We build and run welding lines for vehicle bodies, and want one standard floor-mounted six-axis spot welding robot arm, complete with servo welding gun, cables and hoses.
Control cabinets and weld inverters are bought separately.

1. Volume: 1,000 a year, in the middle price class. Lost line time counts as much as price.
2. Payload 165 kg at the tool flange, gun included, with its centre of mass up to 350 mm ahead of the flange. Reach 2,702 mm from the base's turning axis to the wrist centre.
3. Base turn ±180° with no dead sector. With all cables fitted: forearm roll ±180°, wrist bend ±110°, tool turn ±180°. At least 100°/s on the three main axes and 150°/s on the wrist.
4. Return to a taught point within ±0.3 mm.
5. Gun: at least 4 kN at the tips, 150 mm opening, and welds 300 mm in from a panel's edge. 15 spots of 0.25 s a minute at 400 A from our 500 V, 1,000 Hz inverters. 16 mm caps to ISO 5821.
6. No weld current may reach the wrist.
7. Tool flange ISO 9409-1-125-6-M10.
8. Our floor plates have eight M20 anchors at (±170, ±228) and (±228, ±170) mm from the turning axis. The base with its connections stays within 1,000 by 600 mm; total mass under 1,300 kg.
9. Drive power at 400 V and water at 4 bar enter behind the base. Two 12 mm air lines and 20 signal wires must reach the upper arm for our use.
10. Spatter, dust and splashes: IP54, wrist IP67. A leaking water joint must not wet the plugs.
11. The arm holds its position when power fails. A full-speed overrun must not break the frame, and the arm must be repairable on the line.
12. The maker is a machine builder who cannot harden or grind gear teeth, and who deburrs long plates by hand.

---

## What the load does to each axis

The gun is part of the 165 kg. At full reach the load's centre lies about 2.95 m from the shoulder axis: 165 × 9.81 × 2.95 = 4.8 kN m. With the links' own weight I estimate 11.0 kN m there, and 10.2 with the arm stretched back.

At the wrist the load hangs 225 + 350 = 575 mm from the bend axis: 165 × 9.81 × 0.575 = 930 N m, or about 1,000 with the wrist's own weight. With the wrist bent square, the roll axis sees the same.

The axes, from the floor up, are S, L, U, R, B and T.

## Where to put weight, motors and cables

| Choice | Taken | Alternative, and why it loses |
|---|---|---|
| Elbow drive | Motor at the elbow, open chain | A parallel linkage brings the motor down to the shoulder. Its 27 kg costs L only 0.3 kN m at full reach; the linkage adds a rod and pivots, and gets in the way behind the arm |
| Shoulder balance | 23 kN gas spring | Without it L holds 11.0 kN m, against 7.2 rated |
| Wrist motors | Three at the elbow, driving nested shafts | B and T motors at the wrist put 20 kg out at 1,225 mm: 0.24 kN m more on U, and a thicker wrist |
| End of S travel | Swinging lever | A 40 mm pin against a fixed post as wide as the lever loses about 17° of the circle |
| Gun | X gun, actuator at the back | A C gun puts the 17 kg actuator over the weld, 0.47 m further out. The X gun pays with 16 kN at the actuator for 4.6 kN at the tips |

The arm measures 325 mm from S to L, 1,150 to U, 300 up to the forearm's line and 1,225 along it. L stops at 76° from upright, so reach is 325 + 1,150 sin 76° + √(300² + 1,225²) = 2,702 mm.

## The spring decides the shoulder motor

The spring runs from the turret to a pin 740 mm up the lower arm. At L = 76° its lever is 248 mm: 23 kN × 0.248 = 5.7 kN m. At -60° it is 139 mm, giving 3.2. The drive keeps 5.3 kN m forward and 7.0 back. The spring is 773 mm long at the forward end and goes solid at 733.

## Drives

Rated torque is motor torque × ratio × 0.8.

| Axis | Static load, N m | Rated | Peak | Motor rpm at full speed |
|---|---|---|---|---|
| S | none; inertia only | 4,500 | 12,300 | 3,350 |
| L | 7,000 (est.) | 7,200 | 15,400 | 3,830 |
| U | 4,300 (est.) | 5,070 | 11,000 | 3,770 |
| R | 1,000 (est.) | 1,110 | 2,800 | 3,660 |
| B | 1,000 (est.) | 1,090 | 2,760 | 3,460 |
| T | rated torque reached with 165 kg 460 mm off axis | 745 | 1,300 | 3,580 |

The motors are wound for 4,000 rpm. The amplifiers cap three peaks: L for its reducer, U for its carrier screws, T for its bevel teeth. Bought cycloidal reducers carry each link on their own angular contact bearings, which saves a separate main bearing at every joint but B, where the housing's far cheek runs on one more.

The S pinion runs at π × 0.1025 m × 3,350/60 = 18 m/s, so that pair is helical. The spur and helical gears are tempered before cutting and finish-hobbed, since nobody here can grind flanks. Mitre gears come from a gear cutter.

## A full circle at S, and a crash at its end

The turret's pin swings a lever on the base onto one of two steel sleeves. At full speed and reach S carries about 7 kJ. A sleeve folding 40 mm at 180 kN takes 7.2 kJ. The drive's own peak puts 62 kN on it, about half its yield load. If it pushes on through the fold it adds 2.5 kJ, and 7.2 is only 3% over an estimate: the sleeve must fold further. One screw from behind the lug releases a spent sleeve. L and U meet polyurethane buffers 2° past their travel. These are too small: the load alone brings ½ × 165 × (2.95 × 2.01)² = 2.9 kJ to L's stop, and 1.3 to U's. Over a buffer's whole 16 mm the first means 180 kN, or some 450 MPa in the iron lug. Both axes need crush sleeves sized for their own energy, links included, and stronger lugs that bear the folding force; L's must finish folding before the gas spring goes solid, which may take a spring that closes shorter.

## Cables through the middle

Power, signals, air and water rise through a 102 mm liner in S. The bundles twist 180° each way, mostly over 0.5 m of upright run: 360° a metre, so the cables are of that torsion class. Outside the gas spring they climb a rail. Two air hoses and 23 user cores end on the elbow casing.

For R, 785 mm of free bundle runs from inside a plastic drum round the forearm to a clamp on the wrist. A conduit loop takes up B and T. Water hoses pass the base panel unbroken in glands, with their unions on a bracket outside, where a leak runs to the floor. A sheet hood closes the unions off above and on both sides, toward the plugs. The connector box has two drains.

## The gun

The tips stand 657 mm from the pivot, and the actuator pulls 190 mm from it when shut: 16 × 190/657 = 4.6 kN. The fixed arm is clamped between two aluminium blocks with 2 mm phenolic sheets. Laminate sleeves line its bolt holes, and laminate bushes part both arms from the actuator, and the moving one from the pivot. Both arms are 58 mm aluminium with a waterway inside.

The transformer bears 106 A without end. 17 spots of 0.25 s a minute are 7.1% duty, and 400 A × √0.0708 = 106 A.

## Materials and processes at 1,000 a year

| Pieces | Material | Process, and what it asks |
|---|---|---|
| Base, turret, lower arm, casing, forearm, wrist base and housing | Ductile iron | Cored sand casting, then milled or turned; 1.5° draft on the walls of base, lower arm and casing |
| Drive shafts, pins | 42CrMo4 | Turned; seats ground |
| Spur and helical gears | 42CrMo4, 300 HB | Turned, finish-hobbed |
| Gun arms, adapter, bracket | Aluminium 6061-T6 | Milled; adapter turned |
| Stop lever | Wear steel 450 HB | Laser; hub milled |
| Rail, brackets, panel, water hood | S235 | Laser; bent where needed; long ones deburred by hand first |
| Cable clamps | Aluminium 6063-T6 | Sawn extrusion |
| Electrode holders, cap adapters | Copper alloy CuCrZr, still plain copper in the model | Bent, milled or turned |
| Drum shells | ABS | Vacuum formed, one tool each |
| Insulation | Phenolic laminate | Turned or milled |

Welded links would need no patterns, but bring welding and straightening labour a thousand times a year. The forearm tube is 152 mm across with a 9 mm wall. Its static stress is about 2.75 kN m / 136 cm³ = 20 MPa, so stiffness governs, not strength.

## Assembly and service

The order is base and S reducer, turret, lower arm, casing, forearm with its shafts, wrist, gas spring, gun, then the dress. Pilots centre the reducers and diamond pins clock them. Each of the wrist's mitre gears is set by a shim. The gun is built and tested aside, slides onto its bracket, and is held by six screws and four pull dowels reached from the sides. The encoder cell comes out with its own hatch.

## Check against the brief

- Volume: processes suit 1,000 a year. Price: to be costed before release. Line time: not shown; the lives of reducers and cables have to be worked out.
- Payload: not shown. On estimated weights L has only 3% in hand stretched back, and depends on the spring's charge; B has 9%. Both sums need the model's masses, and a stronger motor or spring if they fail.
- Reach 2,702 mm: met.
- Travel: met; S ±180°, R and T ±210°, B ±125°. Beyond 121° on B, T must first turn the gun clear of the drum.
- Speed: met; main axes 115 to 125°/s, wrist 175 to 265.
- ±0.3 mm: to be tested.
- Tip force 4.6 kN: met by calculation. The fixed tip gives by an estimated 1.45 mm, to be tested.
- Opening: met; 15° at 657 mm is 171 mm.
- Depth from panel edge: met; 355 mm from cap axis to spatter guard.
- Spot rate: met, 17 a minute. Caps: met, F1-16-20.
- Weld current kept from the wrist: the secondary is insulated from the gun's frame, and earthed only through the transformer's 1 kilohm resistor; each gun to be tested.
- Tool flange: met, six M10 on 125 mm. Its rim is 172 mm across round the reducer's spigot, where the standard has 160, so the front 8 mm are turned down to that, which leaves 3 mm outside the screws' counterbores. Anchors: met, eight M20 holes at the places asked.
- Base: met, 896 by 542 mm over water hood, pads and drain plugs.
- Mass: met, about 1,090 kg estimated.
- Supplies, air and signals: met; two 12 mm hoses, and 23 cores for the 20 asked.
- IP54: missed in the connector box, whose bare encoder board lies open to dust and splashes through the liner in S; a boot round the bundles has to be worked out. IP54 elsewhere and the wrist's IP67: to be tested. Leaks: no water joint lies inside the connector box. At 4 bar a leaking union's spray would reach the plugs outside it, so the hood covers the unions; to be tested. Missed at the gun, where spray can reach the plugs of transformer and actuator: a shield there has to be worked out.
- Holding without power: every motor has a spring-applied brake; to be tested. U's must hold 4,300 / 181 = 24 N m and the wrist's up to 9.2, which their orders must name. L's must hold even with the gas spring empty: 11,000 / 200 = 55 N m at the motor, so its brake is a larger one of 70 N m.
- Overrun: missed by L and U, whose buffers fail by the sum above, and by S if its drive pushes on; longer sleeves and the new stops to be tested. Sleeves change on the line.
- Repair on the line: not shown. Motors and gun unscrew from outside; changing reducers and cables there has to be tried.
- Maker's limits: met; gears are hobbed at 300 HB or bought, and no long plate needs a deburring machine.

One more miss and one trade-off remain. At the very ends of R the bundle flexes on about 58 mm radius, where 71 is usual: it needs a longer loop, or less travel than ±210°, and then a life test. The pull dowels' holes are reamed through gun and bracket together, so a bracket stays with its gun.

The model below still lacks L's and U's new stops, any shorter-closing gas spring that L's stop needs, S's longer sleeves, the liner's boot, the cure for R's bundle, the CuCrZr of electrode holders and cap adapters, the brake torques in the orders for U's and the wrist's motors, and the gun's splash shield: no release without them.

design.py (build123d, millimetres) builds the pieces and their assembly, and ends with product, the parts list, where each made piece names the folder of its shop programs. Its other words: bodies: what moves as one, the first standing still; joins: how the copies of a body hold; joints: a tree, each at 0 in the pose drawn; stops: copies that meet at the end of a range; loops: pins that close a linkage; couples: gears, screws, belts and cables; followers: pushed along until they touch; order: each copy with the way it comes from, and how far; show: about six seconds of the product at work; stands: false if it is held, hung or bolted down; mounted: what a wall, door or bench holds; pushed: stays until it is moved on; slings: cloth or cord fast to two bodies; yearly: how many are made in a year; spec: the ratings, loads, sizes and flows of such a product; drives: what moves each axis; tools: tool points with their payload; harnesses: wires and cables with their ends, holds and runs, cut to length; tolerances: datums, sizes and fits that matter, by piece. Part 1 of 6:

FILE: design.py
"""Six-axis spot welding robot, 165 kg payload and 2702 mm reach, with its welding dress and a servo X gun."""

import math
from collections import namedtuple
from functools import cache

from build123d import *


def polar(radius, angle, centre=(0, 0)):
    return (centre[0] + radius * math.cos(math.radians(angle)), centre[1] + radius * math.sin(math.radians(angle)))


def ring(count, circle, start=0, skip=()):
    """Evenly spaced points on a bolt circle."""
    return [polar(circle / 2, start + 360 * k / count) for k in range(count) if k not in skip]


def shifted(points, centre):
    return [(centre[0] + u, centre[1] + v) for u, v in points]


# ---------------------------------------------------------------- Axes
SHOULDER = (325, 650)  # L axis: ahead of S, above the floor
LOWER_ARM, ELBOW_OFFSET, FOREARM, WRIST = 1150, 300, 1225, 225
POSE = {"S": 19, "L": -32, "U": -10, "R": 0, "B": -21, "T": -90}
# U counts from the lower arm, and passes -147 from the level once that arm leans 61 forward. R, B and T are as dressed;
# bare, R and T go to 360 each way. The wrist folds shut at 127 on B; past 121, T first turns the gun's top away from the drum.
TRAVEL = {"S": (-180, 180), "L": (-60, 76), "U": (-86, 90), "R": (-210, 210), "B": (-125, 125), "T": (-210, 210)}
SPEED = {"S": 125, "L": 115, "U": 125, "R": 182, "B": 175, "T": 265}

# ---------------------------------------------------------------- Fits and standard parts
PLAY, PRESS, HEAVY_PRESS, PLASTIC_PRESS, LEAD_IN, DRAFT = 0.04, 0.03, 0.06, 0.1, 0.5, 1.5
EDGE_BREAK = 0.3  # on cut edges that a hand or a cable meets; they are drawn square
PITCH = {3: 0.5, 4: 0.7, 5: 0.8, 6: 1, 8: 1.25, 10: 1.5, 12: 1.75, 16: 2, 24: 3}
CLEAR = {3: 3.4, 4: 4.5, 5: 5.5, 6: 6.6, 8: 9, 10: 11, 12: 13.5, 16: 17.5, 20: 22}
HEAD = {3: 5.5, 4: 7, 5: 8.5, 6: 10, 8: 13, 10: 16, 12: 18, 16: 24}
HEXAGON = {3: 2.5, 4: 3, 5: 4, 6: 5, 8: 6, 10: 8, 12: 10, 16: 14}
COUNTERBORE = {8: 14, 10: 17.5, 12: 20, 16: 26, 20: 40}
KEY_W, KEY_LENGTH, KEY_SUNK, KEY_ROOM = 5, 22, 3, 0.3  # DIN 6885 A 5 x 5 x 22
BEARINGS = {"6202": (15, 35, 11), "6805": (25, 37, 7), "6006": (30, 55, 13),
            "6010": (50, 80, 16), "7009": (45, 75, 16), "6820": (100, 125, 13), "22207": (35, 72, 23)}
CORD, GROOVE_W, GROOVE_DEPTH = 3, 4, 2.3  # O-rings in face grooves
THIN_CORD, THIN_GROOVE_W, THIN_GROOVE_DEPTH = 1.5, 2, 1.15  # O-rings under the covers and the trunnion
GASKET_T, GASKET_GAP = 2, 1.3  # closed-cell foam, free and fitted
Circlip = namedtuple("Circlip", "groove_d groove_w thick back lug")
CIRCLIPS = {15: Circlip(14.3, 1.1, 1, 2.2, 3.6), 20: Circlip(19, 1.3, 1.2, 2.6, 4), 50: Circlip(47, 2.15, 2, 5.1, 6)}  # DIN 471
SEAL_W, BACKLASH = 8, 0.04  # backlash in modules
WASHERS = {"small": (32, 8, 4), "large": (46, 12, 6)}  # across, screw, thick
PLUG_THREAD, PLUG_LENGTH = 10, 8
NIPPLE_THREAD, ZERO_HOLE_D, ZERO_HOLE_DEPTH = 6, 6, 7
DOWELS = {6: 16, 10: 20, 12: 30}  # ISO 2338: diameter and length
DIAMOND_LANDS, DIAMOND_PRESS = {6: 1, 10: 1.5}, 0.04  # diamond pins of the same sizes: the width of their lands, and their shanks' oversize

# ---------------------------------------------------------------- Stops: a stop is met 2 degrees past each end of S, L and U
OVERRUN, BUFFER_D, BUFFER_H, BUFFER_THREAD, BUFFER_STUD = 2, 40, 16, 8, 12
# At full speed, reach and load S carries 7 kJ. A steel sleeve folds up by 40 under 180 kN and takes them in 19 degrees; the drive's own peak
# puts 62 kN on it, half of what starts a fold. The pin then bends with 380 MPa, the pivot with 350, and the lever with 850 of its 1200.
CRUSH_D, CRUSH_BORE, CRUSH_LENGTH, CRUSH_NOSE, CRUSH_SWING = 34, 23, 80, 12, 20
CRUSH_LUG = (25, 25, 52)
STOP_PIN_R, STOP_PIN_D, STOP_PIN_LENGTH, STOP_PIN_SUNK, STOP_BOSS_D = 262, 40, 92, 60, 74
LEVER_AT, LEVER_Z, LEVER_T, LEVER_BORE, LEVER_SHANK, LEVER_SWING = (-420, 0), 234, 25, 35, 30, 17.5
LEVER_R, LEVER_HALF, LEVER_NOSE, LEVER_LENGTH, LEVER_CHEEK = 32, 23, 13, 204, 115
LEVER_BOSS_D, LEVER_BOSS_FOOT, LEVER_LUG_TOP, LEVER_HEAD = 64, 192, 265, (46, 6)
LEVER_HUB_T, LEVER_SEAT_D, LEVER_END_PLAY = 23.5, 50, 0.5  # the rolled plate strays by 1, so the seat under the pivot's head is milled
STOP_LUGS, STOP_LUG_HALF, STOP_LUG_Y = {180: 208, 28: 218}, 18, (-12, 32)  # on the lower arm: angle, and radius of the buffer
U_LUG_ANGLE, U_LUG_R, U_LUG_HALF, U_LUG_Y, BUFFER_BACKING = -116, 189, 26, (-40, 2), 34

# ---------------------------------------------------------------- Motors and reducers
Motor = namedtuple("Motor", "square corner flange length cap_d cap spigot circle screw shaft reach collar key end_screw seal rated peak")
LARGE = Motor(180, 230, 18, 205, 104, 55, 114.3, 200, 12, 35, 79, 8, 10, 12, 124, 35, 96)  # 5.5 kW
LONG = LARGE._replace(length=230, rated=45, peak=112)  # 7 kW
LONG_BRAKE_D = 148  # holds 70 N m; L asks for 55 when the gas spring is empty
SMALL = Motor(130, 165, 12, 165, 66, 45, 110, 145, 8, 22, 55, 10, 6, 8, 116, 11.5, 29)  # 1.8 kW
MOTOR_SIZES = {"Large": LARGE, "Long": LONG, "Small": SMALL}
MOTORS = {"S": ("Large", 1), "L": ("Long", 1), "U": ("Large", 2), "R": ("Small", 1), "B": ("Small", 2), "T": ("Small", 3)}  # size and copy
# The windings are fast ones, of 1.5 N m an ampere at most: at full speed the motors turn at 3350 to 3830 rpm, against 275 to 347 V of the rail's 400.
TOP_RPM, RATED_AMPS = 4000, {LARGE: 23, LONG: 30, SMALL: 8.4}
POWER_SOCKET = {LARGE: (116, 24, -165), LONG: (116, 24, -190), SMALL: (48, 0, -180)}
POWER_PLUG = {LARGE: ("M23", 28), LONG: ("M40", 40), SMALL: ("M17", 21)}  # and its socket's diameter
ENCODER_SOCKET = {LARGE: (0, 64, -236), LONG: (0, 64, -261), SMALL: (0, 0, -220)}
EFFICIENCY = 0.8
PEAK_LIMITS = {"L": 15400, "U": 11000, "T": 1300}  # N m, set in the amplifiers: what L's reducer, U's carrier screws and T's bevel teeth bear

# A reducer's output face is its z = 0, and its case lies below.
Reducer = namedtuple("Reducer", "out_d nose front_d flange_d flange_at flange back_d length core_d bore pilot ratio "
                                "case_screw case_holes out_screw out_holes out_seal")
REDUCERS = {
    "S": Reducer(372, 10, 408, 470, 65, 30, 400, 128, 360, 150, 0, 57,
                 12, ring(12, 440, 11) + ring(12, 440, 19),
                 16, ring(24, 338, 7.5, skip=(0, 1, 2, 3, 10, 11, 12, 13, 14)), 312),
    "L": Reducer(270, 12, 284, 330, 30, 35, 276, 120, 250, 52, 0, 200,
                 12, ring(32, 306, 180 / 32, skip=(15, 16, 24, 31)),
                 16, [polar(110, a + b) for a in range(45, 360, 90) for b in (-24, -8, 8, 24)], 183),
    "U": Reducer(228, 8, 250, 296, 22, 25, 244, 98, 220, 52, 0, 181,
                 12, ring(16, 274, 180 / 16),
                 10, [polar(r, a + b) for a in (30, 150, 270) for r, row in ((98, range(-26, 27, 13)), (76, (-17, 0, 17))) for b in row], 126),
    "R": Reducer(176, 18, 176, 212, 67, 20, 160, 99, 136, 66, 75, 67,
                 8, ring(16, 194, 180 / 16),
                 8, [polar(78, a + b) for a in range(0, 360, 90) for b in (-20, 0, 20)], 100),
    "B": Reducer(132, 6, 180, 236, 73, 15, 150, 93, 132, 30, 72, 66,
                 8, [polar(106, a + b) for a in (90, 270) for b in (-75, -45, -13, 0, 13, 45, 75)], 10, ring(10, 104, 18), 124),
    "T": Reducer(156, 16, 160, 194, 45, 12, 130, 63, 112, 26, 0, 45,
                 8, ring(14, 177, 0, skip=(0,)), 8, ring(12, 140, 15), 100),
}
SPIGOT_PLAY = 0.12  # of the reducers, the forearm and the cable tube in their milled seats
CLOSE_PLAY = 0.02  # of the reducers' ground pilots and pin holes, and of the trunnion's spigot
SPIGOT, PILOT_H, TUBE_SEAL, INPUT_REACH = 15, 4, 126, {"L": 140, "U": 129}
# The diamond pins that clock each reducer: diameter, place in the case, place in the carrier
REDUCER_DOWELS = {"S": (10, polar(220, 30), polar(169, 52.5)), "L": (10, polar(153, 180), polar(118, 270)), "U": (10, polar(137, 0), polar(98, 90)),
                  "R": (6, polar(97, 90), polar(78, 45)), "B": (6, polar(106, 0), polar(52, 0)), "T": (6, polar(88.5, 141), polar(70, 30))}
S_DRAIN_ANGLE, S_DRAIN_Z = 210, -82  # in the S reducer's case, under its discs

# ---------------------------------------------------------------- Base
FOOT_T, FOOT_HALF, FOOT_FRONT, BASE_BACK = 26, 262, 292, -460
BASE_D, BASE_TOP, BASE_WALL, BASE_FLOOR, BOX_TOP, BOX_HALF = 484, 175, 18, 14, 226, 254
ANCHORS = [(sx * a, sy * b) for a, b in ((170, 228), (228, 170)) for sx in (1, -1) for sy in (1, -1)]  # eight M20
ANCHOR_SEAT, BASE_DOWELS, BASE_DOWEL_D, BASE_BORE_FLOOR = 24, [(245, -222), (245, 222)], 16, 136
FOOT_PADS, FOOT_PAD = [(-270, -186), (-166, -104)], 10  # the foot is pushed against the floor plate's stops here
RATING_PLATE, RATING_PLATE_AT, BOX_TOP_HOLES = (68, 94, 1), (-418, 156), [(-446, -198), (-446, 198)]  # the holes take a cover for the plugs
PANEL_T, PANEL_HALF, PANEL_Z, WINDOW_HALF, WINDOW_Z = 4, 245, (14, 216), 215, (40, 190)
PANEL_COLUMNS, PANEL_ROWS, PANEL_GROOVE_OUT, PANEL_GROOVE_W = range(-235, 236, 94), (26, 115, 204), 5.5, 6
PANEL_SCREWS = [(y, z) for y in PANEL_COLUMNS for z in PANEL_ROWS if z != PANEL_ROWS[1] or abs(y) == PANEL_COLUMNS[-1]]
# Heavy-duty bulkhead housings of sizes 6 B and 24 B: size and place
INLETS = {"encoder": ("Short", (-178, 86)), "power": ("Long", (-62, 86)), "user": ("Short", (93, 110)),
          "weld": ("Long", (142, 166)), "gun": ("Short", (177, 110))}
INLET_PITCH, INLET_ROWS, INLET_H, INLET_DEPTH = {"Short": 70, "Long": 130}, 32, 35, 12
BULKHEAD_D, BULKHEAD_FLATS, BULKHEAD_PITCH, GLAND_D, GLAND_FLATS, GLAND_THREAD = 22, 27, 44, 20, 24, 10  # both for 12 mm hose
AIR_INLETS = [(36, 124 + BULKHEAD_PITCH * k) for k in range(2)]
# The water hoses pass the panel unbroken, in glands under the sockets, and have their unions on a bracket outside the box
WATER_SCREWS = [(y, PANEL_ROWS[0]) for y in PANEL_COLUMNS[3:5]]
WATER_INLETS, WATER_BRACKET_T, WATER_STANDOFF = [(28 + BULKHEAD_PITCH * k, 60) for k in range(4)], 3, 84
WATER_RIM, WATER_HOOD_T, WATER_HOOD_REACH, WATER_HOOD_Z = 16, 2, 140, (30, 78)  # the hood passes between the unions and the power plug
# Two drains pass 20 litres a minute before the water stands as high as the lowest socket
BASE_DRAINS, DRAIN_THREAD, DRAIN_TAPPED, DRAIN_DRILLED, DRAIN_BORE, DRAIN_PAD = [(-426, 29), (-380, 29)], 32, 14, 34, 25, (-452, -354, 56)
BOX_WALL, BOX_ROOF = -318, BOX_TOP - 16
BOARD_AT, BOARD_W, BOARD_H, BOARD_T, STANDOFF = (-110, 155), 170, 60, 1.6, 10
HATCH_SPAN, HATCH_H, HATCH_RIM = (-103, 131), 86, 14  # from the board's middle
HATCH_SCREWS = [(u - math.copysign(HATCH_RIM / 2, u), v) for u in HATCH_SPAN for v in (-28, 28)]
BOARD_HOLES = [(x, y) for x in (-80, 0, 80) for y in (-25, 25)]
CELL_AT = (78, 9)
CELL_HOLES = [(CELL_AT[0] - 2.75, CELL_AT[1] - 6), (CELL_AT[0] - 49.23, CELL_AT[1] + 6)]  # AA holder
BASE_CLAMPS, EARTH_STUD = {"sleeve": (-160, -44), "dress": (-160, 46)}, (-62, 156)
BOND_STUDS = {"panel": ((62, EARTH_STUD[1]), (200, 62)), "hatch": ((-22, EARTH_STUD[1]), (101, 0))}  # each bond's stud in the base, and on its plate
SLED_T, SLED_FRONT, SLED_HALF, SLED_LEG, SLED_TOP, SLED_SCREWS = 8, -134, 108, 20, 160, [(-98, 150), (98, 150)]
LOCK_WASHER_T, EARTH_COLLAR, EARTH_THREAD, EARTH_LUG_T = 0.7, 5, 10, 1

# ---------------------------------------------------------------- Turret
S_FACE = BASE_TOP + REDUCERS["S"].flange_at + REDUCERS["S"].flange
TURRET_D, TURRET_UNDER, DECK, S_MOTOR_FACE, PEDESTAL_D = 470, 264, 350, 400, 236
TURRET_ROOM_D, TURRET_ROOF, S_SPIGOT_FLOOR, CHEEK_FOOT = 304, 330, 374, polar(166, 24)
S_MODULE, S_HELIX, S_PINION, S_WHEEL, S_TEETH_Z = 3, 15, 33, 93, (290, 320)  # helical, for their 18 m/s
S_MOTOR_ANGLE, S_MOTOR_TURN, L_MOTOR_TURN = 187.5, 210, 135
S_MOTOR_AT = polar(S_MODULE * (S_PINION + S_WHEEL) / 2 / math.cos(math.radians(S_HELIX)), S_MOTOR_ANGLE)
S_WHEEL_BORE, S_WHEEL_WEB, S_WHEEL_SCREWS, S_WASHER_SEAT = 140, 14, ring(6, 168), 94
TUBE_D, TUBE_BORE, TUBE_FLANGE, TUBE_SCREWS = 120, 110, 6, ring(4, 140, 45)
TUBE_FOOT, TUBE_LIP_D = S_FACE - REDUCERS["S"].length, 140
TUBE_TOP, TUBE_LINER_BORE, TUBE_LINER_LIP = DECK + 2, 102, 10
CHEEK_Y, CHEEK_R, L_FACE, L_MOTOR_FACE, MOTOR_RECESS = (40, 112), 170, 45, 84, 256
SPRING_FOOT, SPRING_BOSS_D, SPRING_BOSS_Y, SPRING_NECK_D, SPRING_NECK_Y = (392, 400), 120, -112, 108, -94
EAR_Y, EAR_HOLES = (62, 84), [(352, 846), (398, 826)]
STAND_SCREWS, GUARD_SCREWS = [(116, -45), (116, 15)], [(-18, -210), (22, -210)]
DOG_ANGLES, DOG_Z, DOG_R, DOG_T, DOG_PITCH, DOG_THREAD = (-58, -128), 300, 242, 10, 40, 12
RIM_HOLE_ANGLES = (-73, -81)  # for a further dog
S_SCREW_SEAT, L_CARRIER_SEAT, TURRET_PLUG = 333, 67, (-10, -115)
TURRET_OUTLET, CHEEK_PLUG_ANGLE = (-10, 115), 10  # the S gears' vent, and the L reducer's inlet on the motor's side
BRACKET_T, STAND_X, STAND_Y, STAND_TOP, STAND_TIE = 6, 82, (-60, 30), 204, (22, 128)
STAND_CLAMPS = {"sleeve": ((-72, -128), 235), "dress": ((-72, 128), 125)}  # place and heading
GUARD_Y, GUARD_CLAMPS = -188, {"sleeve": (114, -241), "dress": (160, -310)}
GUARD_TIE = (-140, -276)

# ---------------------------------------------------------------- Lower arm
# A row: height, back, front, outer side, inner side, then each side's corner, as its width and its depth.
ARM_PARTING, ARM_WALL = -72, 15
ARM_ROWS = [(0, -184, 184, -95, 36, 36, 22, 6, 6),
            (60, -182, 182, -95, 36, 36, 22, 6, 6),
            (220, -160, 160, -95, 36, 34, 22, 20, 20),
            (540, -131, 131, -99, 28, 30, 24, 28, 28),
            (740, -119, 119, -105, 0, 30, 28, 28, 28),
            (900, -112, 112, -115, -40, 34, 34, 24, 22),
            (985, -114, 114, -122, -56, 36, 36, 14, 12),
            (1090, -134, 134, -126, -56, 30, 30, 6, 6),
            (LOWER_ARM, -138, 138, -126, -56, 28, 28, 6, 6)]
ARM_ROOM, SHOULDER_HUB_D, ELBOW_ROOM_D = (116, 975), 368, 104
ARM_WINDOW, ARM_WINDOW_D, ARM_VENT, ARM_VENT_D = (-10, 402), 108, (0, 840), 70
L_SCREW_SEAT, U_FACE, U_SCREW_SEAT, ELBOW_PAD = -76, -62, -118, -134
L_SEAT, L_SEAT_D = L_FACE - REDUCERS["L"].flange_at - REDUCERS["L"].flange, 334
U_GAP, U_RELIEF_D = 3, 258  # a milled relief keeps the arm off the U reducer's turning case
U_RIM = U_FACE + REDUCERS["U"].nose - U_GAP
ARM_PLUG, ARM_PAD, ARM_PAD_HALF = (-15, -88), (100, 128, 878, 922), 20
ARM_OUTLET, ELBOW_PLUGS = (15, 88), [(0, LOWER_ARM - 28), (0, LOWER_ARM + 28)]  # grease ways
SPRING_HEAD, SPRING_Y, EYE_W = (20, 740), -147, 64
EYES = {"lower": (58, 88, 76), "upper": (48, 125, 56)}  # radius, length and width of the neck
EYE_COVER_T, EYE_BORE, SPRING_STUD, STUD_LENGTH = 5, 62, 24, 26
PIN_D, PIN_COLLAR, PIN_SUNK, PIN_SCREW, PIN_THREAD = 40, 45, 50, 12, 16
PIN_FLOOR = SPRING_BOSS_Y + PIN_SUNK + 2
SPRING_D, SPRING_ROD_D, SPRING_TUBE, SPRING_LONGEST, SPRING_STROKE = 72, 40, 470, 1003, 270  # solid at L = 85, past the crushed buffer
RAIL_X, RAIL_Y, RAIL_Z, RAIL_POSTS, POST_FOOT = (-146, 20), -194, (245, 945), [(-131, 322), (-66, 835), (-66, 928)], -124
RAIL_CLAMPS = {"sleeve": [(-34, 345), (-34, 790)], "dress": [(-100, 275), (-100, 885)]}
RAIL_TAB_X, RAIL_TAB_Y, RAIL_TAB_Z = -170, -120, (758, 788)  # a tie bar for the user's lines

# ---------------------------------------------------------------- Casing and forearm, from the U axis
CASING_ROWS = [(-125, 20, 90, 14, 120, 20, 20, 20, 20),
               (-85, 0, 192, 8, 128, 30, 26, 30, 26),
               (0, 0, 272, 6, 130, 34, 28, 34, 28),
               (90, 66, 308, 6, 130, 34, 28, 34, 28),
               (150, 164, 299, -18, 128, 38, 34, 34, 28),
               (200, 171, 294, -68, 124, 42, 40, 34, 28),
               (275, 172, 286, -108, 116, 42, 40, 34, 28)]
CASING_PARTING, CASING_WALL, HUB_D, HUB_FLOOR, HUB_BACK, U_MOTOR_FACE = 60, 13, 324, 39, 134, 70
U_SEAT = U_FACE + REDUCERS["U"].flange_at + REDUCERS["U"].flange
CASING_HOLE, CASING_HOLE_D, CASING_VENT_D = (205, 82), 36, 70
PLATE_SCREW_SEAT, PLATE_DOWELS, DOWEL_D = 154, [(68, 108), (68, -108)], 6
SHELF_SCREWS, SHELF_WALL, SHELF_CLAMPS = [(154, -62), (154, -24)], -72, {"sleeve": (-227, -104), "dress": (-150, -140)}
U_MOTOR_TURN, U_MOTOR_SEAT_D, HUB_PLUGS = 45, 238, ring(4, 212, 45)  # grease ways beside the motor
CASING_PLUG, CASING_PLUG_Y, LOAD_BOSSES, LOAD_BOSS_TOP = (226, 220), -124, [(x, y) for x in (235, 280) for y in (-35, 35)], 446
USER_SOCKET, AIR_OUTLETS, USER_SCREWS = (276, 190), [(228, 168 + BULKHEAD_PITCH * k) for k in range(2)], LOAD_BOSSES[1::2]
FLANK_BOSSES, FLANK_BOSS_Y = [(262, ELBOW_OFFSET + z) for z in (-30, 0, 30)], -139
CASING_RIB_X, CASING_RIB = 254, ((10, 76), (-96, 214))  # from the leg up to the gear case
MOTOR_FACE, GEARCASE_BACK, GEARCASE_WALL, GEARCASE_FRONT, GEARCASE_D = 145, 163, 267, 300, 266
PLATE_Y, PLATE_HALF, GEARCASE_FLANGE = (-128, 156), 140, 28
PLATE_SCREWS = [(y, side * z) for y, z in ((30, 126), (120, 82), (-117, 16), (-88, 130)) for side in (1, -1)]
WRIST_MODULE, WRIST_PINION, WRIST_WHEEL, FACE_W, PINION_ROOM_D = 2, 30, 54, 16, 78
MOTOR_ANGLES = {"R": 0, "B": 128, "T": 232}
MOTOR_AT = {axis: polar(WRIST_MODULE * (WRIST_PINION + WRIST_WHEEL) / 2, a) for axis, a in MOTOR_ANGLES.items()}
PLATE_OUTLET, PLATE_SEAL_D = (35, 80), 216
TEETH_X = {"T": 166, "B": 189, "R": 225}
PINION_END = {"T": 202, "B": 206, "R": 242}
# Two oil-filled bushes steady the T shaft. Each stops on the shoulder of a reamed seat in the B shaft, at the end of a wider entry, and has its
# nominal bore once it is pressed in. They bear 6 m/s and slide at 3.7 at most; the shafts whirl above 5000 rpm and run at 2050
STEADY_BORE, STEADY_D, STEADY_LENGTH, STEADY_PLAY, STEADY_ENTRY_D, STEADY_DEPTH = 18, 22, 18, 0.06, 22.2, 110
# Nested drive shafts: outside, bore, journal, then back end, both shoulders, front end and the middles of both keys
Shaft = namedtuple("Shaft", "d bore journal back shoulder neck front keys")
SHAFTS = {"R": Shaft(58, 38, 50, 242, 283, 905, 960, (255, 945)),
          "B": Shaft(34, 20, 30, 202, 240, 1048, 1079, (215, 1065)),
          "T": Shaft(STEADY_BORE - STEADY_PLAY, 0, 15, 163.5, 200, 1108.5, 1137, (176.5, 1123))}
RING_FACES = {"R": SHAFTS["R"].neck + BEARINGS["6010"][2], "T": TEETH_X["T"]}  # circlips
SHIM, SHAFT_OVER = 1, 0.01  # the back journal is ground k5; the front one slides
SEAT_UNDER = 0.015  # N6 in the R and B wheels and the B bevel pinion, for bearings with C3 play
WHEEL_BORES = {"R": 49.98, "B": 29.99, "T": 15}  # keyed and 0.01 to 0.03 tight; warmed to 150 C they slide on
SEAL_LEAD = (3.6, 3.4)  # the cone that opens a lip seal: less across, and length
FOREARM_FLANGE_D, FOREARM_FLANGE, FOREARM_SPIGOT, FOREARM_PILOT, FOREARM_SCREWS = 258, 20, 150, 5, ring(12, 210, 15)
FOREARM_ROOT_D, FOREARM_D, FOREARM_STEP, FOREARM_WALL, BELL_X = 170, 152, 480, 9, (815, 885)
FOREARM_CLAMP, FOREARM_PAD, FOREARM_DOWEL, FOREARM_DOWEL_D = 470, 88, polar(105, 60), 10
SHAFT_SEAL_D, BELL_FLOOR, BELL_BOSSES = 72, 924, [(800, -88), (878, -110)]
ROOT_PAD, BELL_PAD, BELL_PAD_TOP, BELL_PAD_HOLES = (345, 470, -26, 26), (784, 814), 88, [(799, -14), (799, 14)]
DRUM_D, DRUM_T, DRUM_BACK, DRUM_STEP, DRUM_NEAR_END, DRUM_FAR_END, DRUM_NECK_D = 300, 4, 304, 604, 690, 752, 278
DRUM_RING_X, DRUM_HOOP_X, DRUM_RING_W, DRUM_SCREW_ANGLES = 320, 576, 16, (35, 75, 105, 145, 205, 240, 300, 335)
DRUM_SEAM, DRUM_RING_BORE, DRUM_RING_WEB, DRUM_RING_SCREWS = 0.6, 230, 4, ring(6, 243, 30)
DRUM_WINDOW_END, DRUM_WINDOW_W = 520, 104
HORN_ANGLES, HORN_SCREWS, HORN_CLAMP_X = (232, 316), (612, 708, 736), 800

# ---------------------------------------------------------------- Wrist, from its centre
R_FACE, WRIST_FLANGE, NECK_H, BARREL_D, BARREL_Y = -198, -183, 88, 132, (-62, 58)
BELL_FACE = FOREARM + R_FACE - REDUCERS["R"].flange_at - REDUCERS["R"].flange
# Mitre gears: teeth, then toe and heel from the apex. T's flanks bear 940 MPa at rated torque and 1250 at the peak
B_BEVEL, T_BEVEL, NEEDLES, NEEDLES_AT, T_PINION_SEAT = (32, 26, 32), (18, 15, 22.5), (28, 37, 20), 29, 76
# Shims are picked in steps of 0.05: one sets each mitre gear's distance from the apex, and the last two the bearings' end play
BEVEL_SHIM, SHIMS = 0.5, {"B pinion": (45, 52), "B wheel": (20, 28), "T pinion": (25, 28), "Cross": (30, 37), "T wheel": (14, 24),
                          "Neck": (68, 75), "Retainer": (45, 55)}
NECK_BORE, NECK_SHOULDER, BARREL_ROOM, BARREL_ROOM_D = 68, -122, (-44, 37), 78
FORK_SEAL_D, CROSS_SHOULDER, T_BEVEL_BORE, T_BEVEL_FLOOR = 120, 38, 50, 114
TRUNNION_D, TRUNNION_SPIGOT, TRUNNION_END, TRUNNION_SCREWS = 100, 64, 85, ring(6, 80)
TRUNNION_OVER, TRUNNION_SEAL = 0.01, 93.5  # k5, for a bearing with C3 play
CROSS_BORE, CROSS_SEAT, CROSS_HUB, CROSS_ROWS = 50, 25, 37, (CROSS_SHOULDER, TRUNNION_END - BEVEL_SHIM - BEARINGS["6006"][2])
RETAINER_T, RETAINER_BORE, RETAINER_SCREWS = 3, 45, [(0, -34), (0, 34)]
COUNTER_X, CROSS_TEETH_Y = WRIST_MODULE * WRIST_WHEEL, (108, 122)
FORK_Y, FAR_FACE, FAR_FLOOR, FAR_R, COUNTER_R, FAR_COVER_T = (-65, 61), 126, 106, 86, 76, 15
FAR_SCREWS = [polar(76, a) for a in (80, 130, 180, 230, 280)] + [polar(68, a, (COUNTER_X, 0)) for a in (-90, -30, 30, 90)]
B_SEAT = BARREL_Y[0] - REDUCERS["B"].flange_at
B_HOLE_DEPTH, B_COVER_T, B_COVER_D, B_COVER_H, B_COVER_PLUG, B_COVER_CENTRE = 42, 11, 168, 46, (8, 18), 8
FAR_RELIEF_D, FAR_RELIEF, FAR_PLUGS, B_BEVEL_END, T_BEVEL_END, CROSS_KEY_Y = 38, 11, [(54, 44), (54, -44)], 175, 116, 106
T_FACE = 203
T_SEAT = T_FACE - REDUCERS["T"].flange_at - REDUCERS["T"].flange
FLANGE_D, FLANGE_PILOT, FLANGE_SCREWS, FLANGE_DOWEL = 172, 80, ring(6, 125), polar(62.5, 90)  # ISO 9409-1-125-6-M10
FLANGE_RIM_D, FLANGE_STEP = 160, 217  # the standard's rim, in front of the grease plug
FLANGE_SCREW_SEAT, FLANGE_DOWEL_D = 215, 10
FLANGE_RECESS, FLANGE_WAY, FLANGE_WAY_D, FLANGE_PLUG_X = 94, (0, -43), 6, 210  # the T reducer's old grease leaves here
WRIST_BOSS, WRIST_BOSS_END, HOUSING_PAD, JACK_HOLE = polar(75, 309), -166, (100, 142, 6, 48), polar(106, 180)
WRIST_BRACKET_Y, WRIST_CLAMP_X, WRIST_CLAMP_DIP = 136, -222, 9

# ---------------------------------------------------------------- Cable clamps: bore, height of the middle, screw pitch, length, wall
Clamp = namedtuple("Clamp", "bore height pitch length wall")
CLAMPS = {"small": Clamp(43, 31, 68, 44, 6), "large": Clamp(52, 31, 80, 48, 7)}
CLAMP_EAR, CLAMP_GRIP, INSERT_WALL, INSERT_LIP = 7, 7, 3, 3

# ---------------------------------------------------------------- Gun, from the tool flange
GUN_CLOCKING = 90  # at T = 0 the conduit is in the middle of its wrap
ADAPTER_D, ADAPTER_END, ADAPTER_FLAT, ADAPTER_SCREWS, GUN_CLAMP_X = 168, 110, -78, ring(6, 125, 30), 55
ADAPTER_BORE, ADAPTER_GRIP, GUN_CLAMP_Z, GUN_BRACKET_ROOM, GUN_BRACKET_GRIP = 64, 42, -16, 62, 60
GUN_CLAMP_TURN = 100  # the conduit leaves it clear of the folded wrist
GUN_HALF, GUN_PLATE_T, GUN_BRACKET_END, GUN_BRACKET_Z, SIDE_WINDOW = 70, 15, 250, (-76, 86), (272, 336, 156, 268, 26)
# The whole gun slides onto its bracket; six screws and four pull dowels hold it, all of them open from the sides
GUN_BRACKET_HALF, GUN_BRACKET_LEAD = GUN_HALF - PLAY, 1
GUN_BRACKET_SCREWS, GUN_DOWELS, GUN_DOWEL_D = [(236, -56), (236, 10), (236, 50)], [(236, -10), (236, 70)], 12
PULL_DOWEL_OVER = 0.015  # m6
TRANSFORMER_X, TRANSFORMER_Z, TRANSFORMER_SCREWS = (228, 400), (95, 180, 336), [(250, 118), (382, 160), (250, 296), (326, 296)]
TRANSFORMER_PORT, TRANSFORMER_SOCKET = (386, 120), (TRANSFORMER_X[0], 0, 215)
FIXED_ARM_BOLTS, MOVING_ARM_BOLTS = [(286, -50), (350, -50), (406, -50)], [(540, 282), (558, 220), (578, 262)]
# The pivot lies in the plane of the sheet, so that the caps close along their axis and stay in line as they are dressed
GUN_PIVOT, PIVOT_D, PIVOT_END_D, PIVOT_BUSH_D, PIVOT_PLAY, PIVOT_EDGE = (284, 35), 30, 25, 36, 0.05, 0.3
GUN_TRUNNION, GUN_CLEVIS, GUN_PIN_D, BUSH_D = (470, 296), (470, -62), 20, 25
GUN_ARM_T, ROCKER_Y, BUSH_FLANGE, BUSH_FLANGE_D, CLEVIS_HALF = 58, 33, 2, 34, 44
BUSH_PRESS, BUSH_PLAY = 0.05, 0.1  # a laminate bush's bore closes by all of its press, and then has this play
ARM_BLOCK, ARM_SHEET_T, ARM_SHEET_RIM, ARM_TUBE_BORE = (266, 428, -72, -28), 2, 3, 13
SPACER_SPIGOT, SPACER_SUNK, ARM_WASHER_T, CLEVIS_RING = GUN_PIN_D, 14, 6, CLEVIS_HALF + 0.3
GUN_SHUT, GUN_OPEN = -4, 11
WELD_POINT = (941, GUN_PIVOT[1])
OPEN_TIP = polar(math.dist(WELD_POINT, GUN_PIVOT),
                 math.degrees(math.atan2(WELD_POINT[1] - GUN_PIVOT[1], WELD_POINT[0] - GUN_PIVOT[0])) - GUN_SHUT, GUN_PIVOT)
Jaw = namedtuple("Jaw", "end level tip way")  # the arm's end, the holder's height, the cap's tip and the way it points
JAWS = {"fixed": Jaw(876, -38, WELD_POINT, 1), "moving": Jaw(868, 230, OPEN_TIP, -1)}
HOLDER_D, HOLDER_BORE, HOLDER_BEND, HOLDER_SUNK, HOLDER_SEAL = {"fixed": 28, "moving": 28}, 12, 42, 56, 1.6
HOLDER_PASSAGE, HOLDER_HEAD, HOLDER_NOSE, HOLDER_MOUTH, HOLDER_SEAT = 13, 17, 21, 46, HOLDER_SUNK + 1.2
PIPE_BEND = 36  # the water pipe lies on the outside of the fixed holder's bend, and enters the adapter straight
PASSAGE_SHORT, PIPE_START, RETURN_D, RETURN_AT, RETURN_SLANT, RETURN_DEPTH = 12, 4, 5, 7.2, 22, 11  # in the moving holder's head
CAP_D, CAP_LENGTH, CAP_SEAT, CAP_BORE, SHANK_SHOWN = 16, 20, 9, 8, 5
CAP_MOUTH, CAP_TAPER = 12, 0.1  # ISO 5821 cap
SHANKS, SHANK_ROOM = {"fixed": (16, 16), "moving": (24, 30)}, 2  # the adapters' 1:10 tapers: across and long
SEAT_POINT = {"fixed": 180, "moving": 140}  # the floors of their seats; the slanted return hole starts square to the cone
WATERWAY_D, WATERWAY, WATER_PORTS = 20, 272, (258, 226)  # the ports lie where a drill from the arm's end reaches
SLIT_W, SLIT_LENGTH, SLIT_SAW, PINCH_SCREWS, PINCH_OFFSET = 2, 32, 63, (10, 28), 19
FITTING_THREAD, FITTING_PITCH, FITTING_LENGTH, HOSE_D, ELBOWS, INNER_TUBE, DIVIDER = 12, 1.5, 22, 12, {"short": 24, "long": 46}, (6, 4), 19.6
ELBOW_THREAD, TUBE_GRIP, FUNNEL_D, FUNNEL_ANGLE = 12, 0.3, 17, 60
PORT_FACE, PORT_FACE_D = -20, 22  # the elbows seal on spot faces, and their noses reach into the waterway
TERMINAL_Y, BUS_T, BUS_W, RETURN_DROP, LUG_SCREWS, PAD_DEPTH = (52, 66), 16, 36, 230, (107, 129), 1
# Each screw of the secondary is drawn to 18 kN, which lays its disc spring flat; a thick washer spreads that to 64 MPa
CONTACT_WASHER, CONTACT_SPRING = (8.4, 21, 4), (8.4, 18, 2)  # DIN 7349 and DIN 6796: bore, across, thick
SHUNT_X, SHUNT_TOP, SHUNT_W, SHUNT_T, LUG_W, LUG_Z, LUG_GRIP, LUG_WALL = (453, 538), 260, 36, 20, 30, (95, 141), 12, 1.5
MANIFOLD_X, MANIFOLD_Z, MANIFOLD_W, GALLERY_Z, GALLERIES, MANIFOLD_PORTS = (302, 378), (23, 68), 55, 52, (20, 42), (324, 360)
MANIFOLD_SCREWS = [(314, 31), (366, 31)]
HOOD_X, HOOD_HEM, HOOD_TOP, HOOD_T, HOOD_TIE, HOOD_SCREWS = (238, 326), 317, 456, 2, (172, 298), [(250, 327), (314, 327)]
SPATTER_X, SPATTER_SCREWS = 584, [(546, -42), (568, -42)]
SPATTER_NOTCH = (570, 52)  # the moving arm, which is the other pole, swings into it as the caps wear
ACTUATOR_SOCKETS = {"power": (-62, -18, 118), "encoder": (-62, 20, 118)}
ACTUATOR_IN, ACTUATOR_OUT, ACTUATOR_LEAD, ELBOW_TURN = 20, 44, 5, {"fixed": 190, "moving": 100}

# ---------------------------------------------------------------- Frames of the links, as the robot stands
TURRET = Location()
BASE = Rot(0, 0, -POSE["S"])
LEVER = BASE * Pos(*LEVER_AT, LEVER_Z)
LOWER = Pos(SHOULDER[0], 0, SHOULDER[1]) * Rot(0, POSE["L"], 0)
UPPER = LOWER * Pos(0, 0, LOWER_ARM) * Rot(0, -POSE["U"], 0)
FORE = UPPER * Pos(0, 0, ELBOW_OFFSET)
ROLL = FORE * Pos(FOREARM, 0, 0) * Rot(POSE["R"], 0, 0)
BEND = ROLL * Rot(0, -POSE["B"], 0)
TOOL = BEND * Pos(WRIST, 0, 0) * Rot(POSE["T"] + GUN_CLOCKING, 0, 0)
SPRING_SPAN = (LOWER * Pos(SPRING_HEAD[0], 0, SPRING_HEAD[1])).position - Vector(SPRING_FOOT[0], 0, SPRING_FOOT[1])
SPRING = Pos(SPRING_FOOT[0], SPRING_Y, SPRING_FOOT[1]) * Rot(0, math.degrees(math.atan2(SPRING_SPAN.X, SPRING_SPAN.Z)), 0)
SPRING_TOP = SPRING * Pos(0, 0, SPRING_SPAN.length) * Rot(0, 180, 0)
ACTUATOR = TOOL * Pos(GUN_TRUNNION[0], 0, GUN_TRUNNION[1])


# ================================================================ Features
# A feature lies along an axis; (u, v) are the other two coordinates in the order x, y, z, and h is measured along the axis.
def spot(axis, u, v, h):
    return Vector(*{"X": (h, u, v), "Y": (u, h, v), "Z": (u, v, h)}[axis])


def across(axis, h):
    return Plane(spot(axis, 0, 0, h), spot(axis, 1, 0, 0), spot(axis, 0, 0, -1 if axis == "Y" else 1))


def seat(axis, h, way=1, at=(0, 0), turn=0):
    """The place of a piece whose z points along the axis (way 1) or against it (-1), with its x turned from u toward v."""
    return Plane(spot(axis, *at, h), spot(axis, *polar(1, turn), 0), spot(axis, 0, 0, way)).location


def outline(corners):
    """A sketch through corners (u, v); a third number rounds the corner, or chamfers it if negative."""
    points, ends, edges = [Vector(*c[:2]) for c in corners], [], []
    for k, (point, corner) in enumerate(zip(points, corners)):
        size = corner[2] if len(corner) > 2 else 0
        back, on = (points[k - 1] - point).normalized(), (points[(k + 1) % len(points)] - point).normalized()
        half = math.radians(back.get_angle(on)) / 2
        leg = size / math.tan(half) if size > 0 else -size
        crown = point + (back + on).normalized() * (size / math.sin(half) - size) if size > 0 else None
        ends.append((point + back * leg, crown, point + on * leg))
    for (start, crown, end), following in zip(ends, ends[1:] + ends[:1]):
        if (end - start).length > 1e-6:
            edges.append(Edge.make_line(start, end) if crown is None else Edge.make_three_point_arc(start, crown, end))
        if (following[0] - end).length > 1e-6:
            edges.append(Edge.make_line(end, following[0]))
    return Face(Wire(edges))


def oblong(u0, u1, v0, v1, corner=0):
    return outline([(u0, v0, corner), (u1, v0, corner), (u1, v1, corner), (u0, v1, corner)])


def disc(d, at=(0, 0)):
    return Face(Wire.make_circle(d / 2, Plane((*at, 0))))


def mirrored(corners):
    """Corners on one side of the u axis, and their images on the other."""
    return [*corners, *((u, -v, *rest) for u, v, *rest in corners[::-1])]


def belted(*circles):
    """The sketch that a belt round the circles (centre, radius) encloses, anticlockwise."""
    pairs = list(zip(circles, circles[1:] + circles[:1]))
    normals = [math.degrees(math.atan2(b[1] - a[1], b[0] - a[0]) - math.acos((ra - rb) / math.dist(a, b))) for (a, ra), (b, rb) in pairs]
    edges = []
    for k, ((a, ra), (b, rb)) in enumerate(pairs):
        start, wrap = normals[k - 1], (normals[k] - normals[k - 1]) % 360
        edges.append(Edge.make_three_point_arc(*(polar(ra, start + wrap * f, a) for f in (0, 0.5, 1))))
        edges.append(Edge.make_line(polar(ra, normals[k], a), polar(rb, normals[k], b)))
    return Face(Wire(edges))


def slab(axis, sketch, h0, h1, mode=Mode.ADD):
    faces = sketch if isinstance(sketch, list) else sketch.faces()
    extrude([across(axis, h0) * face for face in faces], abs(h1 - h0), dir=spot(axis, 0, 0, h1 - h0).normalized(), mode=mode)


def pocket(axis, sketch, h0, h1):
    slab(axis, sketch, h0, h1, Mode.SUBTRACT)


def cushion(axis, sketch, h0, h1, radius, both=False, taper=0, mode=Mode.ADD):
    """A slab whose far edges, or the edges of both faces, are rounded; taper is its draft."""
    face, way = across(axis, h0) * sketch, spot(axis, 0, 0, h1 - h0).normalized()
    with BuildPart() as pad:
        extrude(face if face.normal_at().dot(way) > 0 else -face, abs(h1 - h0), taper=taper)
        ends = pad.faces().sort_by(Axis((0, 0, 0), way))
        fillet(ends[-1].edges() + (ends[0].edges() if both else []), radius)
    add(pad.part, mode=mode)


def turned(axis, profile, at=(0, 0), mode=Mode.ADD):
    """Revolves a profile of (diameter, h), with corners as in outline."""
    origin, along, out = spot(axis, *at, 0), spot(axis, 0, 0, 1), spot(axis, 1, 0, 0)
    sketch = Plane(origin, out, out.cross(along)) * outline([(d / 2, *rest) for d, *rest in profile])
    revolve(sketch, Axis(origin, along), mode=mode)


def sleeve(bore, d, h0, h1, edge=0):
    """The profile of a plain ring or pin."""
    return [(bore, h0), (d, h0, -edge), (d, h1, -edge), (bore, h1)]


def bored(axis, points, d, h0, h1):
    pocket(axis, [disc(d, point) for point in points], h0, h1)


def drill_shape(d, depth):
    """A drilled hole from z = 0 down, with its point."""
    point = d / 2 / math.tan(math.radians(59))
    return Solid.revolve(Plane.XZ * outline([(0, 0), (d / 2, 0), (d / 2, -depth), (0, -depth - point)]), 360, Axis.Z)


def tapped_at(places, size, depth, drilled=None, pitch=None):
    """Blind threads below the places; the tap drill goes three pitches deeper."""
    tool = drill_shape(size - (pitch or PITCH[size]), drilled or depth + 3 * PITCH[size]) + Solid.make_cylinder(size / 2, depth, Plane((0, 0, -depth)))
    add([place * tool for place in places], mode=Mode.SUBTRACT)


def tapped(axis, points, size, mouth, depth, **more):
    """Blind threads from the face at mouth; the sign of depth is their way along the axis."""
    tapped_at([seat(axis, mouth, -math.copysign(1, depth), point) for point in points], size, abs(depth), **more)


def seat_bore(axis, d, mouth, floor, at=(0, 0)):
    """A fitting bore with a lead-in at its mouth."""
    lead = math.copysign(LEAD_IN, floor - mouth)
    turned(axis, [(0, mouth), (d + 2 * LEAD_IN, mouth), (d, mouth + lead), (d, floor), (0, floor)], at, Mode.SUBTRACT)


def row_at(rows, height):
    """A row between the given ones, on curves that never overshoot them and that start and end at the mean slope of the first and last step."""
    rates = [[(q - p) / (b[0] - a[0]) for p, q in zip(a, b)] for a, b in zip(rows, rows[1:])]
    slopes = [rates[0], *([2 * p * q / (p + q) if p * q > 0 else 0 for p, q in zip(a, b)] for a, b in zip(rates, rates[1:])), rates[-1]]
    k = max(i for i in range(len(rows) - 1) if rows[i][0] <= height)
    step = rows[k + 1][0] - rows[k][0]
    t = (height - rows[k][0]) / step
    return [(1 + 2 * t) * (1 - t) ** 2 * a + t * (1 - t) ** 2 * step * p + t * t * (3 - 2 * t) * b + t * t * (t - 1) * step * q
            for a, b, p, q in zip(rows[k], rows[k + 1], slopes[k], slopes[k + 1])]


def cast_section(row, parting, wall=0):
    """A box section with round corners that leans in from the parting by the draft; with a wall, the room inside it."""
    z, back, front, outer, inner, *corners = row
    slope, edges = math.tan(math.radians(DRAFT)), []
    for side, start, end, wide, deep in ((outer + wall, back + wall, front - wall, *corners[:2]), (inner - wall, front - wall, back + wall, *corners[2:])):
        wide, deep = (12, 12) if wall else (wide, deep)
        middle = (outer + inner) / 2 if wall else parting
        rise, flats = math.copysign(1, side - middle), []
        for x, inward in ((start, math.copysign(1, end - start)), (end, math.copysign(1, start - end))):
            corner = Vector(x + inward * slope * abs(side - middle), side, z)
            flank, flat = corner - Vector(inward * slope, rise) * deep, corner + Vector(inward * wide, 0)
            edges += [Edge.make_line((x, middle, z), flank), Edge.make_bezier(flank, flank + (corner - flank) * 0.55, flat + (corner - flat) * 0.55, flat)]
            flats.append(flat)
        edges.append(Edge.make_line(*flats))
    return Face(Wire(edges))


def flowing(rows, parting, span, count, wall=0):
    """Lofts a cast body through its rows, from one height of span to the other."""
    loft([cast_section(row_at(rows, span[0] + (span[1] - span[0]) * k / count), parting, wall) for k in range(count + 1)])


def gear_sketch(module, teeth, helix=0):
    """The section of involute teeth of 20 degrees, one of them on the u axis."""
    slant = math.cos(math.radians(helix))
    pitch = module * teeth / 2 / slant
    base, root, tip = pitch * math.cos(math.atan(math.tan(math.radians(20)) / slant)), pitch - 1.25 * module, pitch + module
    roll = lambda r: math.tan(math.acos(base / r)) - math.acos(base / r)
    half = lambda r: math.degrees((math.pi / 2 - BACKLASH) / teeth + roll(pitch) - roll(max(r, base)))
    foot, edges = max(root, base), []
    for k in range(teeth):
        a, b = 360 * k / teeth, 360 * (k + 1) / teeth
        for side in (-1, 1):
            edges.append(Edge.make_three_point_arc(*(polar(r, a + side * half(r)) for r in (foot, (foot + tip) / 2, tip))))
            if foot > root:
                edges.append(Edge.make_line(*(polar(r, a + side * half(r)) for r in (root, foot))))
        edges.append(Edge.make_three_point_arc(*(polar(tip, a + side * half(tip)) for side in (-1, 0, 1))))
        edges.append(Edge.make_three_point_arc(*(polar(root, c) for c in (a + half(root), (a + b) / 2, b - half(root)))))
    return Face(Wire(edges))


def helical_teeth(module, teeth, helix, h0, h1):
    """Right-handed if the helix is positive; halfway up, one tooth lies on x."""
    twist = math.degrees(2 * (h1 - h0) * math.sin(math.radians(helix)) / (module * teeth))
    add(Solid.extrude_linear_with_rotation(Pos(0, 0, h0) * Rot(0, 0, -twist / 2) * gear_sketch(module, teeth, helix), (0, 0, h0), (0, 0, h1 - h0), twist))


def key_top(d, width):
    """How far a DIN 6885 key stands from the axis of its shaft."""
    return d / 2 + {5: 2, 6: 2.5, 10: 3}[width]


def keyway(d, width, h0, h1):
    pocket("Z", oblong(0, key_top(d, width) + KEY_ROOM, -width / 2, width / 2), h0, h1)

def folded(corners, t, bend=1):
    """The section of a strip of thickness t that lies left of a path with square corners; bend is the inner radius in thicknesses."""
    points, inner, outer = [Vector(*c) for c in corners], bend * t, (bend + 1) * t
    ways = [(b - a).normalized() for a, b in zip(points, points[1:])]
    lefts = [Vector(-w.Y, w.X) * t for w in ways]
    near, far = [corners[0]], [tuple(points[0] + lefts[0])[:2]]
    for k in range(1, len(points) - 1):
        turns_left = ways[k - 1].cross(ways[k]).Z > 0
        near.append((*corners[k], outer if turns_left else inner))
        far.append((*tuple(points[k] + lefts[k - 1] + lefts[k])[:2], inner if turns_left else outer))
    return outline([*near, corners[-1], tuple(points[-1] + lefts[-1])[:2], *far[::-1]])


def clamp_size(name):
    """The motors' bundle before it branches, and the conduit at the wrist, take the large clamp."""
    return "large" if name in ("large", "base sleeve", "wrist dress", "gun dress", "horn") else "small"


def clamp_holes(name, at, turn=0):
    """The two screws of a cable clamp whose bundle runs at the angle turn."""
    return [polar(CLAMPS[clamp_size(name)].pitch / 2, turn + side, at) for side in (90, -90)]


def radial(axis, radius, angle, h, centre=(0, 0)):
    """A place on a rim that looks outward."""
    return Plane(spot(axis, *polar(radius, angle, centre), h), spot(axis, 0, 0, 1), spot(axis, *polar(1, angle), 0)).location


def drilled_at(places, d, depth):
    add([place * drill_shape(d, depth) for place in places], mode=Mode.SUBTRACT)


# Each reducer's output face, in the piece that carries its case and in the one that carries its carrier
REDUCER_SEATS = {"S": {"Base": Pos(0, 0, S_FACE), "Turret": Pos(0, 0, S_FACE)},
                 "L": {"Lower arm": seat("Y", L_FACE), "Turret": seat("Y", L_FACE, 1, SHOULDER)},
                 "U": {"Casing": seat("Y", U_FACE, -1), "Lower arm": seat("Y", U_FACE, -1, (0, LOWER_ARM))},
                 "R": {"Forearm": seat("X", FOREARM + R_FACE), "Wrist base": seat("X", R_FACE)},
                 "B": {"Wrist housing": seat("Y", BARREL_Y[0]), "Wrist base": seat("Y", BARREL_Y[0])},
                 "T": {"Wrist housing": seat("X", T_FACE), "Tool flange": seat("X", T_FACE)}}
# A reamed hole on each side of each axis: the zeroing gauge's two pins enter them only at the axis's zero
ZERO_HOLES = {"Base": [radial("Z", BASE_D / 2, 90, 158)],
              "Turret": [radial("Z", TURRET_D / 2, 90, 285), radial("Y", CHEEK_R + 3, -15, 60, SHOULDER)],
              "Lower arm": [radial("Y", 182, -15, 18), radial("Y", ARM_ROWS[-1][2], 180, -82, (0, LOWER_ARM))],
              "Casing": [radial("Y", HUB_D / 2, 180, 40)],
              "Forearm": [radial("X", REDUCERS["R"].flange_d / 2, 135, 915)],
              "Wrist base": [radial("X", REDUCERS["R"].out_d / 2, 135, (R_FACE + WRIST_FLANGE) / 2), seat("Y", -54, -1, (-135, 0))],
              "Wrist housing": [radial("Y", REDUCERS["B"].flange_d / 2, 180, -122), radial("X", REDUCERS["T"].flange_d / 2, 270, 138)],
              "Tool flange": [radial("X", FLANGE_D / 2, 270 + POSE["T"], FLANGE_PLUG_X)]}


def dowel_face(axis, side):
    """Where a dowel enters a reducer's case (side 0) or carrier (1); z points into the reducer."""
    r, point = REDUCERS[axis], REDUCER_DOWELS[axis][1 + side]
    if side:
        return seat("Z", 0, -1, point)
    return seat("Z", -r.flange_at - r.flange, 1, point) if axis != "B" else seat("Z", -r.flange_at, -1, point)


def dowel_seats(piece):
    """The diameter and the place of the dowel for each reducer that a piece carries."""
    return {axis: (REDUCER_DOWELS[axis][0], seats[piece] * dowel_face(axis, list(seats).index(piece))) for axis, seats in REDUCER_SEATS.items() if piece in seats}


def locating_holes(piece):
    """A link's reamed holes: place, diameter and depth."""
    joint = {"Casing": seat("X", GEARCASE_FRONT, 1, shifted([FOREARM_DOWEL], (0, ELBOW_OFFSET))[0]), "Forearm": seat("X", GEARCASE_FRONT, -1, FOREARM_DOWEL)}
    dowels = [*dowel_seats(piece).values(), *([(FOREARM_DOWEL_D, joint[piece])] if piece in joint else [])]
    return [(place, d, DOWELS[d] / 2 + 1) for d, place in dowels] + [(place, ZERO_HOLE_D, ZERO_HOLE_DEPTH) for place in ZERO_HOLES[piece]]


def located(piece):
    add([place * drill_shape(d, depth) for place, d, depth in locating_holes(piece)], mode=Mode.SUBTRACT)


# A buffer's seat: the lug that strikes it then stands at this angle about the centre, and the seat lies to that side of it.
Stop = namedtuple("Stop", "axis centre angle radius offset level")
S_STOPS = [Stop("Z", polar(LEVER_CHEEK, side * LEVER_SWING, LEVER_AT), side * (LEVER_SWING + CRUSH_SWING / 2), 0, side * (LEVER_R + CRUSH_LENGTH), LEVER_Z + LEVER_T / 2)
           for side in (-1, 1)]
L_STOPS = [Stop("Y", SHOULDER, angle - limit + side * OVERRUN, radius, side * (STOP_LUG_HALF + BUFFER_H), sum(STOP_LUG_Y) / 2)
           for (angle, radius), limit, side in zip(STOP_LUGS.items(), TRAVEL["L"], (1, -1))]
U_STOPS = [Stop("Y", (0, 0), U_LUG_ANGLE - limit + side * OVERRUN, U_LUG_R, side * (U_LUG_HALF + BUFFER_H), sum(U_LUG_Y) / 2)
           for limit, side in zip(TRAVEL["U"], (1, -1))]


def stop_block(stop, inward=21, outward=21, backing=BUFFER_BACKING, margin=0):
    """The sketch of the cast block behind a buffer."""
    near, far = sorted((stop.offset, stop.offset + math.copysign(backing, stop.offset)))
    return Pos(*stop.centre) * Rot(0, 0, stop.angle) * oblong(stop.radius - inward - margin, stop.radius + outward + margin, near - margin, far + margin, 3)


def buffer_seats(stops):
    return [radial(s.axis, -abs(s.offset), s.angle - math.copysign(90, s.offset), s.level, polar(s.radius, s.angle, s.centre)) for s in stops]


# ================================================================ Castings
@cache
def base_body():
    with BuildSketch() as plan:  # drum, front pad, cable tunnel and connector box
        Circle(BASE_D / 2 + 4)
        add(oblong(100, 260, -124, 124, 22))
        add(outline(mirrored([(BASE_BACK - 30, -BOX_HALF), (-352, -BOX_HALF, 45), (-298, -148, 30), (-100, -148)])))
        fillet([v for v in plan.vertices() if abs(math.hypot(v.X, v.Y) - BASE_D / 2 - 4) < 0.01], 14)
    with BuildPart() as body:
        foot = mirrored([(BASE_BACK - 50, -FOOT_HALF), (FOOT_FRONT, -FOOT_HALF, 42), (FOOT_FRONT, -150, 50), (272, -108, 50)])
        cushion("Z", outline(foot), 0, FOOT_T, 3, taper=DRAFT)
        cushion("Z", plan.face(), 0, BASE_TOP - 4, 8, taper=DRAFT)
        fillet(hollow_edges(body.part), 4)
        for span in FOOT_PADS:
            cushion("Z", oblong(*span, -FOOT_HALF - FOOT_PAD, 12 - FOOT_HALF, 8), 0, FOOT_T - 5, 3, taper=DRAFT)
        cushion("Z", oblong(*DRAIN_PAD[:2], FOOT_HALF - 40, FOOT_HALF + 2, 6), 0, DRAIN_PAD[2], 3, taper=DRAFT)
        box = mirrored([(BASE_BACK - 30, -BOX_HALF), (-352, -BOX_HALF, 45), (-298, -148, 30)])
        cushion("Z", outline(box), 0, BOX_TOP, 8, taper=DRAFT)
        turned("Z", [(0, 100), (BASE_D - 6, 100), (BASE_D - 10, BASE_TOP), (0, BASE_TOP)])
        turned("Z", [(0, BOX_TOP - 1), (LEVER_BOSS_D + 4, BOX_TOP - 1), (LEVER_BOSS_D, LEVER_Z), (0, LEVER_Z)], LEVER_AT)
        slab("Z", [stop_block(stop, *CRUSH_LUG) for stop in S_STOPS], BOX_TOP - 1, LEVER_LUG_TOP)
        pocket("X", oblong(-300, 300, -10, 300), BASE_BACK, BASE_BACK - 60)
    return body.part


def hollow_edges(part):
    """The edges at which two faces meet in an inside corner."""
    sides = {}
    for face in part.faces():
        for edge in face.edges():
            sides.setdefault(edge, []).append(face)
    found = []
    for edge, faces in sides.items():
        if len(faces) == 2:
            a, b = (face.normal_at(edge @ 0.5) for face in faces)
            if a.get_angle(b) > 12 and part.is_inside(edge @ 0.5 + (a - b).normalized() * 0.3):
                found.append(edge)
    return found


def base_window(margin=0):
    return oblong(-WINDOW_HALF - margin, WINDOW_HALF + margin, WINDOW_Z[0] - margin, WINDOW_Z[1] + margin, 14 + margin)


@cache
def base_room():
    inside, throat = BASE_D - 2 * BASE_WALL, REDUCERS["S"].back_d - 8
    with BuildPart() as room:
        turned("Z", [(0, BASE_FLOOR), (inside, BASE_FLOOR, 12), (inside, 118, 12), (throat, 142), (throat, BASE_TOP), (0, BASE_TOP)])
        slab("X", oblong(-124, 124, BASE_FLOOR, 138, 14), -360, -150)
        box = mirrored([(BASE_BACK + 20, -236, 10), (-366, -236, 30), (BOX_WALL, -134, 20)])
        cushion("Z", outline(box), BASE_FLOOR, BOX_ROOF, 8, both=True)
        turned("Z", [(0, LEVER_BOSS_FOOT), (LEVER_BOSS_D, LEVER_BOSS_FOOT, 4), (LEVER_BOSS_D + 4, BOX_ROOF), (0, BOX_ROOF)], LEVER_AT, Mode.SUBTRACT)
        slab("X", base_window(), BASE_BACK, BASE_BACK + 30)
    return room.part


def base_drains():
    return [seat("Y", FOOT_HALF + 2, 1, point) for point in BASE_DRAINS]


def base_studs():
    return [EARTH_STUD, *(stud for stud, _ in BOND_STUDS.values())]
